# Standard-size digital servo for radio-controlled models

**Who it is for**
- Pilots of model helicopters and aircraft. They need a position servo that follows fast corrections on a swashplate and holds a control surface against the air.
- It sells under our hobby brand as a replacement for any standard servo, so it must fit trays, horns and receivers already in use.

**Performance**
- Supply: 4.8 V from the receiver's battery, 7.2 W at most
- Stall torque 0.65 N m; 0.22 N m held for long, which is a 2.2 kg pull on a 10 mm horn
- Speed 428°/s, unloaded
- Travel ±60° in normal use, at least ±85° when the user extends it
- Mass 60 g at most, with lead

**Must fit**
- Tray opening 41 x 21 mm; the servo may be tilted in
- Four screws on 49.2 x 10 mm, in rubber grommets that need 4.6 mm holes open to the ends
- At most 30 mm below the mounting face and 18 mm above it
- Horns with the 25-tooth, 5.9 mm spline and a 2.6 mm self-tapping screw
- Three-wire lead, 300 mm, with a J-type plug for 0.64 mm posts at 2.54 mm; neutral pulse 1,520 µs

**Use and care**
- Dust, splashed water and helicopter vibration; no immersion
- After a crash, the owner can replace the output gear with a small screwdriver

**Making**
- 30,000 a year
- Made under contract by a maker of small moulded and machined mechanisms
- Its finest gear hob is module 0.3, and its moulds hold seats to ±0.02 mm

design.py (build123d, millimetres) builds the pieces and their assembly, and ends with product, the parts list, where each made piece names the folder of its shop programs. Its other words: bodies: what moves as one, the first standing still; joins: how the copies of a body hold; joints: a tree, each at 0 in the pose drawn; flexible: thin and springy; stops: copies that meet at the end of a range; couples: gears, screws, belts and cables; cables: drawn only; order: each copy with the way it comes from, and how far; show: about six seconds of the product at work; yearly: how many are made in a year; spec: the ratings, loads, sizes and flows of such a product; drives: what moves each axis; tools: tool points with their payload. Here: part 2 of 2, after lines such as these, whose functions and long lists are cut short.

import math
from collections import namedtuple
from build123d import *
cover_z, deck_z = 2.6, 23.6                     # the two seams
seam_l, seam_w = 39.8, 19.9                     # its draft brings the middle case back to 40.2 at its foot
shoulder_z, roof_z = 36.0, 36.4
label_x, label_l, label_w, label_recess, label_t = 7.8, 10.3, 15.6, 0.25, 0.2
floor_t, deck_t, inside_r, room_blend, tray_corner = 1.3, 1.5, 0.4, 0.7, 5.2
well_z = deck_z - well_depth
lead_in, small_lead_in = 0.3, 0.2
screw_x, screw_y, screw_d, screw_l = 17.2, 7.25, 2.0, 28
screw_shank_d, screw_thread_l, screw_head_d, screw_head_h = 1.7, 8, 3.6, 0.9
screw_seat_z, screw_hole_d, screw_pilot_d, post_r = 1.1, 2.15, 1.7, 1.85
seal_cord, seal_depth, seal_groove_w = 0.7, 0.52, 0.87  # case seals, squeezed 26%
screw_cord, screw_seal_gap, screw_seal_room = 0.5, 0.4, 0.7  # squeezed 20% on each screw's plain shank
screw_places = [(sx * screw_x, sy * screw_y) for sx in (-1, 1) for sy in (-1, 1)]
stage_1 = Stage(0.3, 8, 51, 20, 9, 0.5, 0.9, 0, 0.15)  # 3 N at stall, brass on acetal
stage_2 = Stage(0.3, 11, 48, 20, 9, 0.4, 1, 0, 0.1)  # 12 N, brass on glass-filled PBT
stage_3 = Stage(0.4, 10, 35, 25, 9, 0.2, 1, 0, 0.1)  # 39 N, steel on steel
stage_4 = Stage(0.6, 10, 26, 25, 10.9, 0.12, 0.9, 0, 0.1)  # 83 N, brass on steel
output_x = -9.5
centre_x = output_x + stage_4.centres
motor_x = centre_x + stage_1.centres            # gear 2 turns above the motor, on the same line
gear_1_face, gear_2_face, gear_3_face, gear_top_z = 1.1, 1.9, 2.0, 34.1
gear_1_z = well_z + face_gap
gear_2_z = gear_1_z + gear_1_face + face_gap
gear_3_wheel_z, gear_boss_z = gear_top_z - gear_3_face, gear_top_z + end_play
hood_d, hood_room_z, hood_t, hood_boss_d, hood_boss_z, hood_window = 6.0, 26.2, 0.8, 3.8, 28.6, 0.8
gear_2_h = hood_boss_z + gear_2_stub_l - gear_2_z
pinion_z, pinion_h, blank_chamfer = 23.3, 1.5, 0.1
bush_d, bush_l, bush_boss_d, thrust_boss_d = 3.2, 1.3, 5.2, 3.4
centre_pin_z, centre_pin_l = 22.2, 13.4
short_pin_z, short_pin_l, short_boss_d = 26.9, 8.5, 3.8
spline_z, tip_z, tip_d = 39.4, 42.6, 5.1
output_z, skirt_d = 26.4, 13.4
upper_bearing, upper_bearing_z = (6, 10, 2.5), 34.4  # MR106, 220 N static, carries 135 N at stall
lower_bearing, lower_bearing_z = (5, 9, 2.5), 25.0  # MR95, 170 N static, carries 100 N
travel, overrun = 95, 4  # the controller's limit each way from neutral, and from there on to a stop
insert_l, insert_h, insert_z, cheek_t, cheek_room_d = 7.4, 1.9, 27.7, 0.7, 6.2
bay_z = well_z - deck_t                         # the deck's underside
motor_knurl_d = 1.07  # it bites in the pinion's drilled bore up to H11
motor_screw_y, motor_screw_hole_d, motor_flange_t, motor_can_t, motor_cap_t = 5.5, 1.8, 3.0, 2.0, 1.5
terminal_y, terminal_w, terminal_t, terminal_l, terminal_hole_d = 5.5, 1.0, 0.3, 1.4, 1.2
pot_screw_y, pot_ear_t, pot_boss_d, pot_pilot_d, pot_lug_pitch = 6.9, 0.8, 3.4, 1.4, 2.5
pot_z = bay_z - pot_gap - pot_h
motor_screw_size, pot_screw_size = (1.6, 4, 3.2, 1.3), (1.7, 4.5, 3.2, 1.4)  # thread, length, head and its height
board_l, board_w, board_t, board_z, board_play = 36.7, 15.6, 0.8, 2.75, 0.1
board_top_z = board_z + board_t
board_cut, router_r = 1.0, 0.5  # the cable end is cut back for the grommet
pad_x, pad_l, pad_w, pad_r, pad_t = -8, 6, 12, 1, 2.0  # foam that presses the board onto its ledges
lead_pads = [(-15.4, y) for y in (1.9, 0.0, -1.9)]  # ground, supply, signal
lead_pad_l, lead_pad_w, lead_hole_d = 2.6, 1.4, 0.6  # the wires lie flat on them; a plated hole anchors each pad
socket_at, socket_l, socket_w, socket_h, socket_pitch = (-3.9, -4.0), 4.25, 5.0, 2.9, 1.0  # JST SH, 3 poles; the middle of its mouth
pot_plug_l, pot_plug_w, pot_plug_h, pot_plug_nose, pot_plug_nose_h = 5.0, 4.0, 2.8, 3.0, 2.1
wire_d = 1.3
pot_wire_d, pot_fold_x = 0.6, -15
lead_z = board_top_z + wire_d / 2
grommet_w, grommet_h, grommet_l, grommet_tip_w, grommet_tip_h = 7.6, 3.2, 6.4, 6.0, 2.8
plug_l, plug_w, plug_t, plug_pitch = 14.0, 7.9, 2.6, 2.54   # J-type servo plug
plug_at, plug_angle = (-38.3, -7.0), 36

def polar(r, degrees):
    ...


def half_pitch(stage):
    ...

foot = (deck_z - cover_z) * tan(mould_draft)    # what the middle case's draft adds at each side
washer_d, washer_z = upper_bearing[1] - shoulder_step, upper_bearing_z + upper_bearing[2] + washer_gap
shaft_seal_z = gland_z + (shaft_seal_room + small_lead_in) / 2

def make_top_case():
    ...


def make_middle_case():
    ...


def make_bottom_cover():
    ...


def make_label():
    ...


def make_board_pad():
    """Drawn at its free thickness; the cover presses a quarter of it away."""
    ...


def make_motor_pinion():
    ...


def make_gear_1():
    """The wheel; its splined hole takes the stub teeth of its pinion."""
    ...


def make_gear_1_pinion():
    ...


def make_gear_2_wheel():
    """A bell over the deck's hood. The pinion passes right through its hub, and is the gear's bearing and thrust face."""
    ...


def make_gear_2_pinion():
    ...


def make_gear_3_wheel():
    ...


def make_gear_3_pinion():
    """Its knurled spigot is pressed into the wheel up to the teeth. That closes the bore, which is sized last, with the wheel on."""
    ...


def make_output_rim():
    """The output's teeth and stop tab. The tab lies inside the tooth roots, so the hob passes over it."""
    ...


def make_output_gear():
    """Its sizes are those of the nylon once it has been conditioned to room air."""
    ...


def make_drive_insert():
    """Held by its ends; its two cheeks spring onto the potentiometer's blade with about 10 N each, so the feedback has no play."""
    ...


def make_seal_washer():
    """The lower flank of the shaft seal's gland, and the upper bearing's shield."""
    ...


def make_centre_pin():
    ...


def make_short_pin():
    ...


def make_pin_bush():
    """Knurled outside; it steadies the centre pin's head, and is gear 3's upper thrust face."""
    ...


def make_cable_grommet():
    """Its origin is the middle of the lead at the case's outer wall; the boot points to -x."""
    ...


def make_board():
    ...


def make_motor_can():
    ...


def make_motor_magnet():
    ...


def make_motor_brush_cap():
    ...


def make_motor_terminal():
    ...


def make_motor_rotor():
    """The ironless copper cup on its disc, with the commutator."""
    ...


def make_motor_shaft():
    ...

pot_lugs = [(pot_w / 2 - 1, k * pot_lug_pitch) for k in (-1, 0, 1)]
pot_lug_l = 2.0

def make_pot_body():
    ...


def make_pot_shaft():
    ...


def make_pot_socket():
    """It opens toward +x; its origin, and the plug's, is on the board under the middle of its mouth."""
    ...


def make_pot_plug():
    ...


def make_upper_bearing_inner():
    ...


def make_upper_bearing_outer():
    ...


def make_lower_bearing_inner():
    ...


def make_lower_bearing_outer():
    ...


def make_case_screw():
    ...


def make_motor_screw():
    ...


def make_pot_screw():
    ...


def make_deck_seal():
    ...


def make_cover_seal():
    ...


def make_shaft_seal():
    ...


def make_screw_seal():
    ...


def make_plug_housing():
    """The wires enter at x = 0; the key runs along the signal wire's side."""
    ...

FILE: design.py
def make_plug_contact():
    """A crimp socket for a 0.64 mm square post."""
    with BuildPart() as part:
        with Locations((2, 0, 0)):
            Box(plug_l - 3, 1.7, 1.7, align=(Align.MIN, Align.CENTER, Align.CENTER))
            Box(3, wire_d + 0.05, wire_d + 0.05, align=(Align.MIN, Align.CENTER, Align.CENTER), mode=Mode.SUBTRACT)
        with Locations((plug_l - 1, 0, 0)):
            Box(6, 0.64, 0.64, align=(Align.MAX, Align.CENTER, Align.CENTER), mode=Mode.SUBTRACT)
    return part.part


# ---- The lead as it lies: x, y, z of the middle wire, and the ribbon's roll ----
lead_path = [
    (-35.5, -4, 5, 0), (-42.5, -7.5, 4.5, 0), (-48.5, -12, 4, 0), (-52.5, -17, 2.6, 0), (-52.5, -22.5, 1.6, 0), (-50.5, -31.5, 1.8, 15),
    (-47.5, -39.5, 2.4, 45), (-43, -44, 3, 80), (-37, -42, 4, 100), (-31, -36, 5, 115), (-25, -30, 6, 130), (-18, -25.5, 6, 145),
    (-10, -23, 6, 165), (-2, -22.5, 6, 190), (5.5, -24.5, 5.5, 235), (12, -29.5, 5, 275), (16, -35.5, 4.5, 295), (16, -42, 4, 315),
    (11.5, -47, 3.5, 330), (5, -50, 3, 340), (-3.5, -52, 2.5, 340), (-12.5, -56.5, 2.2, 340), (-20.5, -60.5, 2.2, 340), (-30, -62, 2.2, 340),
    (-40, -62.5, 2.4, 330), (-51, -60, 2.8, 315), (-60, -54, 3.2, 300), (-63.5, -45.5, 3.8, 290), (-62.5, -37, 4.2, 285), (-58, -29, 4.6, 300),
    (-51, -21, 4.6, 330), (-45.5, -14.5, 2.6, 355),
]
grommet_x = -seam_l / 2 - foot
plug_place = Location((*plug_at, 0), (0, 0, plug_angle))


def lead_wire(k):
    """One wire of the ribbon from its pad to its contact: k is 1 for black, 0 for red, -1 for white."""
    pad = lead_pads[1 - k]
    points = [Vector(pad[0] + lead_pad_l / 2, pad[1], lead_z), Vector(-board_l / 2 + board_cut / 2, k * wire_d, lead_z), Vector(grommet_x - grommet_l, k * wire_d, lead_z)]
    ways = [Vector(-1, 0, 0)] * 3
    middle = [Vector(grommet_x - grommet_l, 0, lead_z), *(Vector(p[:3]) for p in lead_path), Vector(*plug_at, plug_t / 2)]
    for before, here, after, (*_, roll) in zip(middle, middle[1:], middle[2:], lead_path):
        way = ((here - before).normalized() + (after - here).normalized()).normalized()
        right = way.cross(Vector(0, 0, 1)).normalized()
        across, up = polar(k * wire_d, roll)
        points.append(here + right * across + right.cross(way) * up)
        ways.append(way)
    for x in (0, 4.5):
        points.append((plug_place * Location((x, -k * plug_pitch, plug_t / 2))).position)
        ways.append(Vector(polar(1, plug_angle)))
    return [["case", [round(v, 2) for v in p], [round(v, 3) for v in w]] for p, w in zip(points, ways)]


def pot_wire(k):
    """From the plug to a lug, 40 mm folded in an S: drawn out, it reaches the board 25 mm outside the bay."""
    lug_x, lug_y, lug_z = output_x + pot_lugs[k][0], pot_lugs[k][1], pot_z - pot_lug_l
    x, y, z = socket_at[0] + pot_plug_l - pot_plug_nose, socket_at[1] + (k - 1) * socket_pitch, board_top_z + socket_h / 2
    r, fold_y = (lug_z - z) / 5, (y + lug_y) / 2
    out, back, up = [1, 0, 0], [-1, 0, 0], [0, 0, 1]
    route = [((x - 1.5, y, z), out), ((x, y, z), out), ((x + r, y, z + r), up), ((x, y, z + 2 * r), back),
             ((pot_fold_x, fold_y, z + 2 * r), back), ((pot_fold_x - r, fold_y, z + 3 * r), up), ((pot_fold_x, fold_y, z + 4 * r), out),
             ((lug_x - r, lug_y, z + 4 * r), out), ((lug_x, lug_y, lug_z), up)]
    return [["case", [round(v, 2) for v in p], way] for p, way in route]


if __name__ == "__main__":
    at_motor, at_pot, at_output = Location((motor_x, 0, bay_z)), Location((output_x, 0, pot_z)), Location((output_x, 0, 0))
    case_screw, motor_screw, pot_screw = make_case_screw(), make_motor_screw(), make_pot_screw()
    screw_seal, terminal, contact = make_screw_seal(), make_motor_terminal(), make_plug_contact()
    assembly = Compound(children=[
        Location((0, 0, 0)) * make_middle_case(),  # Middle case-1
        Location((0, 0, 0)) * make_top_case(),  # Top case-1
        Location((0, 0, 0)) * make_bottom_cover(),  # Bottom cover-1
        Location((label_x, 0, roof_z - label_recess)) * make_label(),  # Label-1
        at_output * make_output_gear(),  # Output gear-1
        Location((output_x, 0, output_z)) * make_output_rim(),  # Output rim-1
        Location((output_x, 0, insert_z)) * make_drive_insert(),  # Drive insert-1
        Location((centre_x, 0, gear_top_z), (180, 0, half_pitch(stage_4))) * make_gear_3_pinion(),  # Gear 3 pinion-1
        Location((centre_x, 0, gear_3_wheel_z)) * make_gear_3_wheel(),  # Gear 3 wheel-1
        Location((motor_x, 0, hood_boss_z), (0, 0, half_pitch(stage_3))) * make_gear_2_pinion(),  # Gear 2 pinion-1
        Location((motor_x, 0, gear_2_z)) * make_gear_2_wheel(),  # Gear 2 wheel-1
        Location((centre_x, 0, gear_1_z)) * make_gear_1(),  # Gear 1-1
        Location((centre_x, 0, gear_1_z), (0, 0, half_pitch(stage_2))) * make_gear_1_pinion(),  # Gear 1 pinion-1
        Location((motor_x, 0, pinion_z), (0, 0, half_pitch(stage_1))) * make_motor_pinion(),  # Motor pinion-1
        Location((centre_x, 0, centre_pin_z)) * make_centre_pin(),  # Centre pin-1
        Location((motor_x, 0, short_pin_z)) * make_short_pin(),  # Short pin-1
        Location((centre_x, 0, gear_boss_z + bush_l), (180, 0, 0)) * make_pin_bush(),  # Pin bush-1
        Location((output_x, 0, washer_z)) * make_seal_washer(),  # Seal washer-1
        Location((output_x, 0, upper_bearing_z)) * make_upper_bearing_inner(),  # Upper bearing inner-1
        Location((output_x, 0, upper_bearing_z)) * make_upper_bearing_outer(),  # Upper bearing outer-1
        Location((output_x, 0, lower_bearing_z)) * make_lower_bearing_inner(),  # Lower bearing inner-1
        Location((output_x, 0, lower_bearing_z)) * make_lower_bearing_outer(),  # Lower bearing outer-1
        at_motor * make_motor_can(),  # Motor can-1
        at_motor * make_motor_magnet(),  # Motor magnet-1
        at_motor * make_motor_brush_cap(),  # Motor brush cap-1
        at_motor * make_motor_rotor(),  # Motor rotor-1
        at_motor * make_motor_shaft(),  # Motor shaft-1
        *[Location((motor_x, y, bay_z)) * terminal for y in (terminal_y, -terminal_y)],  # Motor terminal
        *[Location((motor_x, y, well_z)) * motor_screw for y in (motor_screw_y, -motor_screw_y)],  # Motor screw
        at_pot * make_pot_body(),  # Pot body-1
        at_pot * make_pot_shaft(),  # Pot shaft-1
        *[Location((output_x, y, pot_z), (180, 0, 0)) * pot_screw for y in (pot_screw_y, -pot_screw_y)],  # Pot screw
        Location((0, 0, board_z)) * make_board(),  # Board-1
        Location((*socket_at, board_top_z)) * make_pot_socket(),  # Pot socket-1
        Location((*socket_at, board_top_z)) * make_pot_plug(),  # Pot plug-1
        Location((pad_x, 0, floor_t)) * make_board_pad(),  # Board pad-1
        Location((grommet_x, 0, lead_z)) * make_cable_grommet(),  # Cable grommet-1
        Location((0, 0, deck_z - seal_depth / 2)) * make_deck_seal(),  # Deck seal-1
        Location((0, 0, cover_z - seal_depth / 2)) * make_cover_seal(),  # Cover seal-1
        Location((output_x, 0, shaft_seal_z)) * make_shaft_seal(),  # Shaft seal-1
        *[Location((x, y, screw_seat_z + (screw_seal_room + small_lead_in) / 2)) * screw_seal for x, y in screw_places],  # Screw seal
        *[Location((x, y, screw_seat_z), (180, 0, 0)) * case_screw for x, y in screw_places],  # Case screw
        plug_place * make_plug_housing(),  # Plug housing-1
        *[plug_place * Location((0, k * plug_pitch, plug_t / 2)) * contact for k in (-1, 0, 1)],  # Plug contact
    ])

UP, DOWN = [0, 0, 1], [0, 0, -1]
case_finish = "#4a4c4c plastic"
motor = f"coreless DC motor 16 x 18 with N35H magnet and 1 mm shaft knurled to {motor_knurl_d}, 4.8 V, 1.6 A and 3.9 mN m at stall, 18300 rpm"
potentiometer = "potentiometer 5k linear, 220 degrees, flatted 3 mm shaft"
plug = "servo lead 3 x 22 AWG, 300 mm, with J-type plug: 3 crimp sockets at 2.54 mm, 4.8 V, 3 A"
motor_copies = ["Motor can-1", "Motor magnet-1", "Motor brush cap-1", "Motor terminal-1", "Motor terminal-2", "Motor rotor-1", "Motor shaft-1"]


def spindle(name, x, z):
    return {"name": name, "type": "hinge", "on": "case", "moves": name, "at": [x, 0, z], "axis": UP}


def mesh(follows, drive, stage, between):
    return {"follows": follows, "drive": drive, "ratio": -stage.wheel / stage.pinion, "between": between}


product = {
    "name": "Standard digital servo with coreless motor",
    "yearly": 30000,
    "pieces": {
        "Top case": {"folder": "top_case", "material": "PBT-GF30", "finish": case_finish},
        "Middle case": {"folder": "middle_case", "material": "PBT-GF30", "finish": case_finish},
        "Bottom cover": {"folder": "bottom_cover", "material": "PBT-GF30", "finish": case_finish},
        "Label": {"folder": "label", "material": "PET", "finish": "#b9a27c plastic"},
        "Output gear": {"folder": "output_gear", "material": "PA6-GF30", "finish": "#26242a plastic"},
        "Output rim": {"folder": "output_rim", "material": "alloy steel 42CrMo4", "finish": "steel"},
        "Drive insert": {"folder": "drive_insert", "material": "acetal (POM)", "finish": "white plastic", "flexible": True},  # a clip with cheeks 0.7 thick
        "Gear 3 pinion": {"folder": "gear_3_pinion", "material": "brass C360", "finish": "brass"},
        "Gear 3 wheel": {"folder": "gear_3_wheel", "material": "alloy steel 42CrMo4", "finish": "steel"},
        "Gear 2 pinion": {"folder": "gear_2_pinion", "material": "alloy steel 42CrMo4", "finish": "steel"},
        "Gear 2 wheel": {"folder": "gear_2_wheel", "material": "PBT-GF30", "finish": "white plastic"},
        "Gear 1": {"folder": "gear_1", "material": "acetal (POM)", "finish": "#e6dfc8 plastic"},
        "Gear 1 pinion": {"folder": "gear_1_pinion", "material": "brass C360", "finish": "brass"},
        "Motor pinion": {"folder": "motor_pinion", "material": "brass C360", "finish": "brass"},
        "Centre pin": {"folder": "centre_pin", "material": "bearing steel 100Cr6", "finish": "steel"},
        "Short pin": {"folder": "short_pin", "material": "bearing steel 100Cr6", "finish": "steel"},
        "Pin bush": {"folder": "pin_bush", "material": "brass C360", "finish": "brass"},
        "Seal washer": {"folder": "seal_washer", "material": "brass C260", "finish": "brass"},
        "Board": {"folder": "board", "material": "FR4", "finish": "green"},
        "Board pad": {"folder": "board_pad", "material": "foam", "finish": "black rubber"},
        "Cable grommet": {"folder": "cable_grommet", "material": "rubber NBR", "finish": "black rubber"},
        "Upper bearing inner": {"bought": "ball bearing MR106, 6 x 10 x 2.5", "material": "steel", "finish": "steel", "grams": 0.3},
        "Upper bearing outer": {"bought": "ball bearing MR106, 6 x 10 x 2.5", "material": "steel", "finish": "steel", "grams": 0.3},
        "Lower bearing inner": {"bought": "ball bearing MR95, 5 x 9 x 2.5", "material": "steel", "finish": "steel", "grams": 0.26},
        "Lower bearing outer": {"bought": "ball bearing MR95, 5 x 9 x 2.5", "material": "steel", "finish": "steel", "grams": 0.28},
        "Motor can": {"bought": motor, "material": "steel", "finish": "zinc steel", "grams": 13.0,
                      "threads": [{"male": False, "d": motor_screw_size[0], "pitch": 0.35, "from": [0, y, 0], "to": [0, y, -motor_flange_t]} for y in (motor_screw_y, -motor_screw_y)]},
        "Motor magnet": {"bought": motor, "material": "steel", "finish": "blackened steel", "grams": 3.6},
        "Motor brush cap": {"bought": motor, "material": "PBT-GF30", "finish": "black plastic", "grams": 0.6},
        "Motor terminal": {"bought": motor, "material": "brass C260", "finish": "brass", "grams": 0.01},
        "Motor rotor": {"bought": motor, "material": "copper", "finish": "copper", "grams": 1.8},
        "Motor shaft": {"bought": motor, "material": "steel", "finish": "steel", "grams": 0.13},
        "Motor screw": {"bought": "ISO7045 M1.6x4"},
        "Pot body": {"bought": potentiometer, "material": "PBT-GF30", "finish": "black plastic", "grams": 1.2},
        "Pot shaft": {"bought": potentiometer, "material": "brass C360", "finish": "brass", "grams": 0.8},
        "Pot socket": {"bought": "connector socket JST SM03B-SRSS-TB, 3 poles at 1 mm, side entry", "material": "PA6", "finish": "#e6dfc8 plastic", "grams": 0.07},
        "Pot plug": {"bought": "connector plug JST SHR-03V-S, crimped on 3 x 30 AWG, 40 mm", "material": "PBT-GF30", "finish": "white plastic", "grams": 0.06},
        "Pot screw": {"bought": "TAPPING 1.7x4.5"},
        "Case screw": {"bought": "thread-forming screw 2 x 28, small pan head, cross recess", "material": "steel", "finish": "zinc steel", "grams": 0.6,
                       "threads": [{"male": True, "d": screw_d, "pitch": -0.6, "from": [0, 0, screw_thread_l - screw_l], "to": [0, 0, -screw_l]}]},
        "Deck seal": {"bought": "O-ring 34 x 0.7 NBR, 50 Shore", "material": "rubber NBR", "finish": "black rubber", "grams": 0.05},
        "Cover seal": {"bought": "O-ring 34.5 x 0.7 NBR, 50 Shore", "material": "rubber NBR", "finish": "black rubber", "grams": 0.05},
        "Shaft seal": {"bought": "ORING 6x0.7", "material": "rubber NBR"},
        "Screw seal": {"bought": "ORING 1.7x0.5", "material": "rubber NBR"},
        "Plug housing": {"bought": plug, "material": "PA6", "finish": "#3c3e42 plastic", "grams": 0.25},
        "Plug contact": {"bought": plug, "material": "phosphor bronze", "finish": "gold", "grams": 0.08},
    },
    "bodies": {
        "case": ["Middle case-1"],
        "output": ["Output gear-1", "Output rim-1", "Drive insert-1", "Pot shaft-1", "Upper bearing inner-1", "Lower bearing outer-1"],
        "gear 3": ["Gear 3 pinion-1", "Gear 3 wheel-1"],
        "gear 2": ["Gear 2 pinion-1", "Gear 2 wheel-1"],
        "gear 1": ["Gear 1-1", "Gear 1 pinion-1"],
        "rotor": ["Motor rotor-1", "Motor shaft-1", "Motor pinion-1"],
    },
    "joins": [
        ["Label-1", "Top case-1", "glue"],
        ["Board pad-1", "Bottom cover-1", "glue"],
        ["Centre pin-1", "Middle case-1", "press"],
        ["Short pin-1", "Middle case-1", "press"],
        ["Pin bush-1", "Top case-1", "press"],
        ["Motor pinion-1", "Motor shaft-1", "press"],
        ["Gear 1 pinion-1", "Gear 1-1", "press"],
        ["Gear 2 pinion-1", "Gear 2 wheel-1", "press"],
        ["Gear 3 pinion-1", "Gear 3 wheel-1", "press"],  # the bore is reamed to 2 H7 again after pressing
        # Each bearing is pressed in by its outer ring, and its inner ring slides home; they shut in the washer and the insert
        ["Seal washer-1", "Top case-1", "press"],
        ["Upper bearing outer-1", "Top case-1", "press"],
        ["Output rim-1", "Output gear-1", "press"],
        ["Drive insert-1", "Output gear-1", "press"],
        ["Lower bearing outer-1", "Output gear-1", "press"],
        ["Pot shaft-1", "Drive insert-1", "clamp"],
        ["Pot plug-1", "Pot socket-1", "press"],
        ["Pot socket-1", "Board-1", "solder"],
        *[[f"Motor screw-{n}", "Motor can-1", "glue"] for n in (1, 2)],  # thread-locking compound, which a driver undoes
        ["Motor terminal-1", "Board-1", "solder"],
        ["Motor terminal-2", "Board-1", "solder"],
    ],
    "joints": [
        {**spindle("output", output_x, upper_bearing_z), "range": [-travel, travel]},
        spindle("gear 3", centre_x, gear_3_wheel_z),
        spindle("gear 2", motor_x, gear_2_z + gear_2_h),
        spindle("gear 1", centre_x, gear_1_z + gear_1_face),
        spindle("rotor", motor_x, bay_z),
    ],
    "stops": [{"joint": "output", "at": way * (travel + overrun), "between": ["Output rim-1", "Top case-1"]} for way in (-1, 1)],
    "couples": [
        mesh("gear 3", "output", stage_4, ["Gear 3 pinion-1", "Output rim-1"]),
        mesh("gear 2", "gear 3", stage_3, ["Gear 2 pinion-1", "Gear 3 wheel-1"]),
        mesh("gear 1", "gear 2", stage_2, ["Gear 1 pinion-1", "Gear 2 wheel-1"]),
        mesh("rotor", "gear 1", stage_1, ["Motor pinion-1", "Gear 1-1"]),
    ],
    # Bridge and lead let 1.5 A flow at stall: 3.65 mN m x 253 x 0.92 a stage; a third of it can be held for long
    "drives": [{"joint": "output", "by": ["Motor can-1", "Motor rotor-1"], "rated": 0.22, "peak": 0.65, "speed": 428, "brake": False}],
    "tools": [{"on": "Output gear-1", "at": [output_x, 0, tip_z], "payload_kg": 2.2}],  # the rated pull of a pushrod on a 10 mm horn, which isn't drawn
    # Supply: 4.8 V from the receiver's four cells, 1.5 A at stall, on the red and black wires (22 AWG) to J1.
    # 3.3 V: regulator U2 on the board, 10 mA, for the controller U1 and the potentiometer.
    # Motor: H-bridge Q1 to Q4 (4 A), whose four gates U1 drives singly and with dead time; the motor's terminals are soldered into the board at M1.
    # After 2 s of stall the controller falls back to a third of the current, which leaves 0.75 W in the winding.
    # Potentiometer: three wires (30 AWG) and a keyed plug to J2, its wiper to U1's converter. Command pulse: the white wire, through R7 to U1.
    # The lead is bonded into its grommet, which the cover squeezes; its wires run straight onto their pads.
    # There is no brake, fan or stop button; taking the supply away stops the drive.
    "cables": [
        *[{"d": wire_d, "finish": finish, "through": lead_wire(k)} for k, finish in ((1, "black plastic"), (0, "#d02a2a plastic"), (-1, "#f2efe4 plastic"))],
        *[{"d": pot_wire_d, "finish": finish, "through": pot_wire(k)} for k, finish in enumerate(("#d02a2a plastic", "#e0c020 plastic", "black plastic"))],
    ],
    "order": [
        {"put": ["Middle case-1"]},
        {"put": ["Pot body-1", "Pot shaft-1"], "from": DOWN, "travel": 32},  # its lead is soldered on first, and hangs out of the bay
        {"put": ["Pot screw-1", "Pot screw-2"], "from": DOWN, "travel": 24},
        {"group": "motor", "steps": [{"put": motor_copies}, {"put": ["Motor pinion-1"], "from": UP, "travel": 5}]},
        {"put": ["@motor"], "from": DOWN, "travel": 28},
        {"put": ["Motor screw-1", "Motor screw-2"], "from": UP, "travel": 12},
        # Outside the case the lead, with its grommet, is soldered to the board and the potentiometer is plugged in; they go in together
        {"group": "board", "steps": [{"put": ["Board-1"]},
                                     {"put": ["Pot socket-1"], "from": UP, "travel": 5},
                                     {"put": ["Pot plug-1"], "from": [1, 0, 0], "travel": 5}]},
        {"put": ["@board", "Cable grommet-1"], "from": DOWN, "travel": 8},
        # Pins, teeth and seals are greased as they go in
        {"group": "gear 1", "steps": [{"put": ["Gear 1-1"]}, {"put": ["Gear 1 pinion-1"], "from": UP, "travel": 4}]},
        {"put": ["@gear 1"], "path": [[0, 0, 1.35], [0, 5, 0], [0, 0, 8]]},
        {"put": ["Centre pin-1", "Short pin-1"], "from": UP, "travel": 14},
        {"group": "gear 2", "steps": [{"put": ["Gear 2 wheel-1"]}, {"put": ["Gear 2 pinion-1"], "from": UP, "travel": 6}]},
        {"put": ["@gear 2"], "from": UP, "travel": 12},
        {"group": "output", "steps": [{"put": ["Output gear-1"]},
                                      {"put": ["Output rim-1"], "from": UP, "travel": 18},
                                      {"put": ["Drive insert-1"], "from": DOWN, "travel": 8},
                                      {"put": ["Lower bearing inner-1", "Lower bearing outer-1"], "from": DOWN, "travel": 6}]},
        {"put": ["@output"], "from": UP, "travel": 12},
        # With its wheel pressed on, gear 3 goes back to the lathe for the reamer, and is washed and pin-gauged
        {"group": "gear 3", "steps": [{"put": ["Gear 3 pinion-1"]}, {"put": ["Gear 3 wheel-1"], "from": UP, "travel": 6}]},
        {"put": ["@gear 3"], "from": UP, "travel": 18},
        {"put": ["Deck seal-1"], "from": UP, "travel": 22},
        {"group": "top", "steps": [{"put": ["Top case-1"]},
                                   {"put": ["Pin bush-1"], "from": DOWN, "travel": 14},
                                   {"put": ["Shaft seal-1"], "from": DOWN, "travel": 16},
                                   {"put": ["Seal washer-1"], "from": DOWN, "travel": 16},
                                   {"put": ["Upper bearing inner-1", "Upper bearing outer-1"], "from": DOWN, "travel": 16}]},
        {"put": ["@top"], "from": UP, "travel": 22},
        {"group": "cover", "steps": [{"put": ["Bottom cover-1"]},
                                     {"put": ["Cover seal-1"], "from": UP, "travel": 4},
                                     {"put": ["Board pad-1"], "from": UP, "travel": 4}]},
        {"put": ["@cover"], "from": DOWN, "travel": 6},
        *[step for n in (1, 2, 3, 4) for step in (
            {"group": f"screw {n}", "steps": [{"put": [f"Case screw-{n}"]}, {"put": [f"Screw seal-{n}"], "from": UP, "travel": 32}]},
            {"put": [f"@screw {n}"], "from": DOWN, "travel": 32})],
        {"put": ["Label-1"], "from": UP, "travel": 8},
        {"put": ["Plug housing-1", "Plug contact-1", "Plug contact-2", "Plug contact-3"], "from": [-1, 0, 0], "travel": 20},  # it comes crimped on the lead
    ],
    "show": [
        {"move": {"output": 60}, "seconds": 1},
        {"move": {"output": -60}, "seconds": 1.5},
        {"move": {"output": 90}, "seconds": 1.5},
        {"move": {"output": -90}, "seconds": 1.5},
        {"move": {"output": 0}, "seconds": 1},
    ],
    "spec": {
        "grams": 55,    # with its lead, which weighs about 5 g
        "volts": 4.8,
        "watts": 7.2,
        "loads": [{"joint": "output", "newton_metres": 0.65}, {"on": "Output gear-1", "newtons": 65, "way": [0, 1, 0], "at": [output_x, 0, tip_z - 1]}],
    },
}
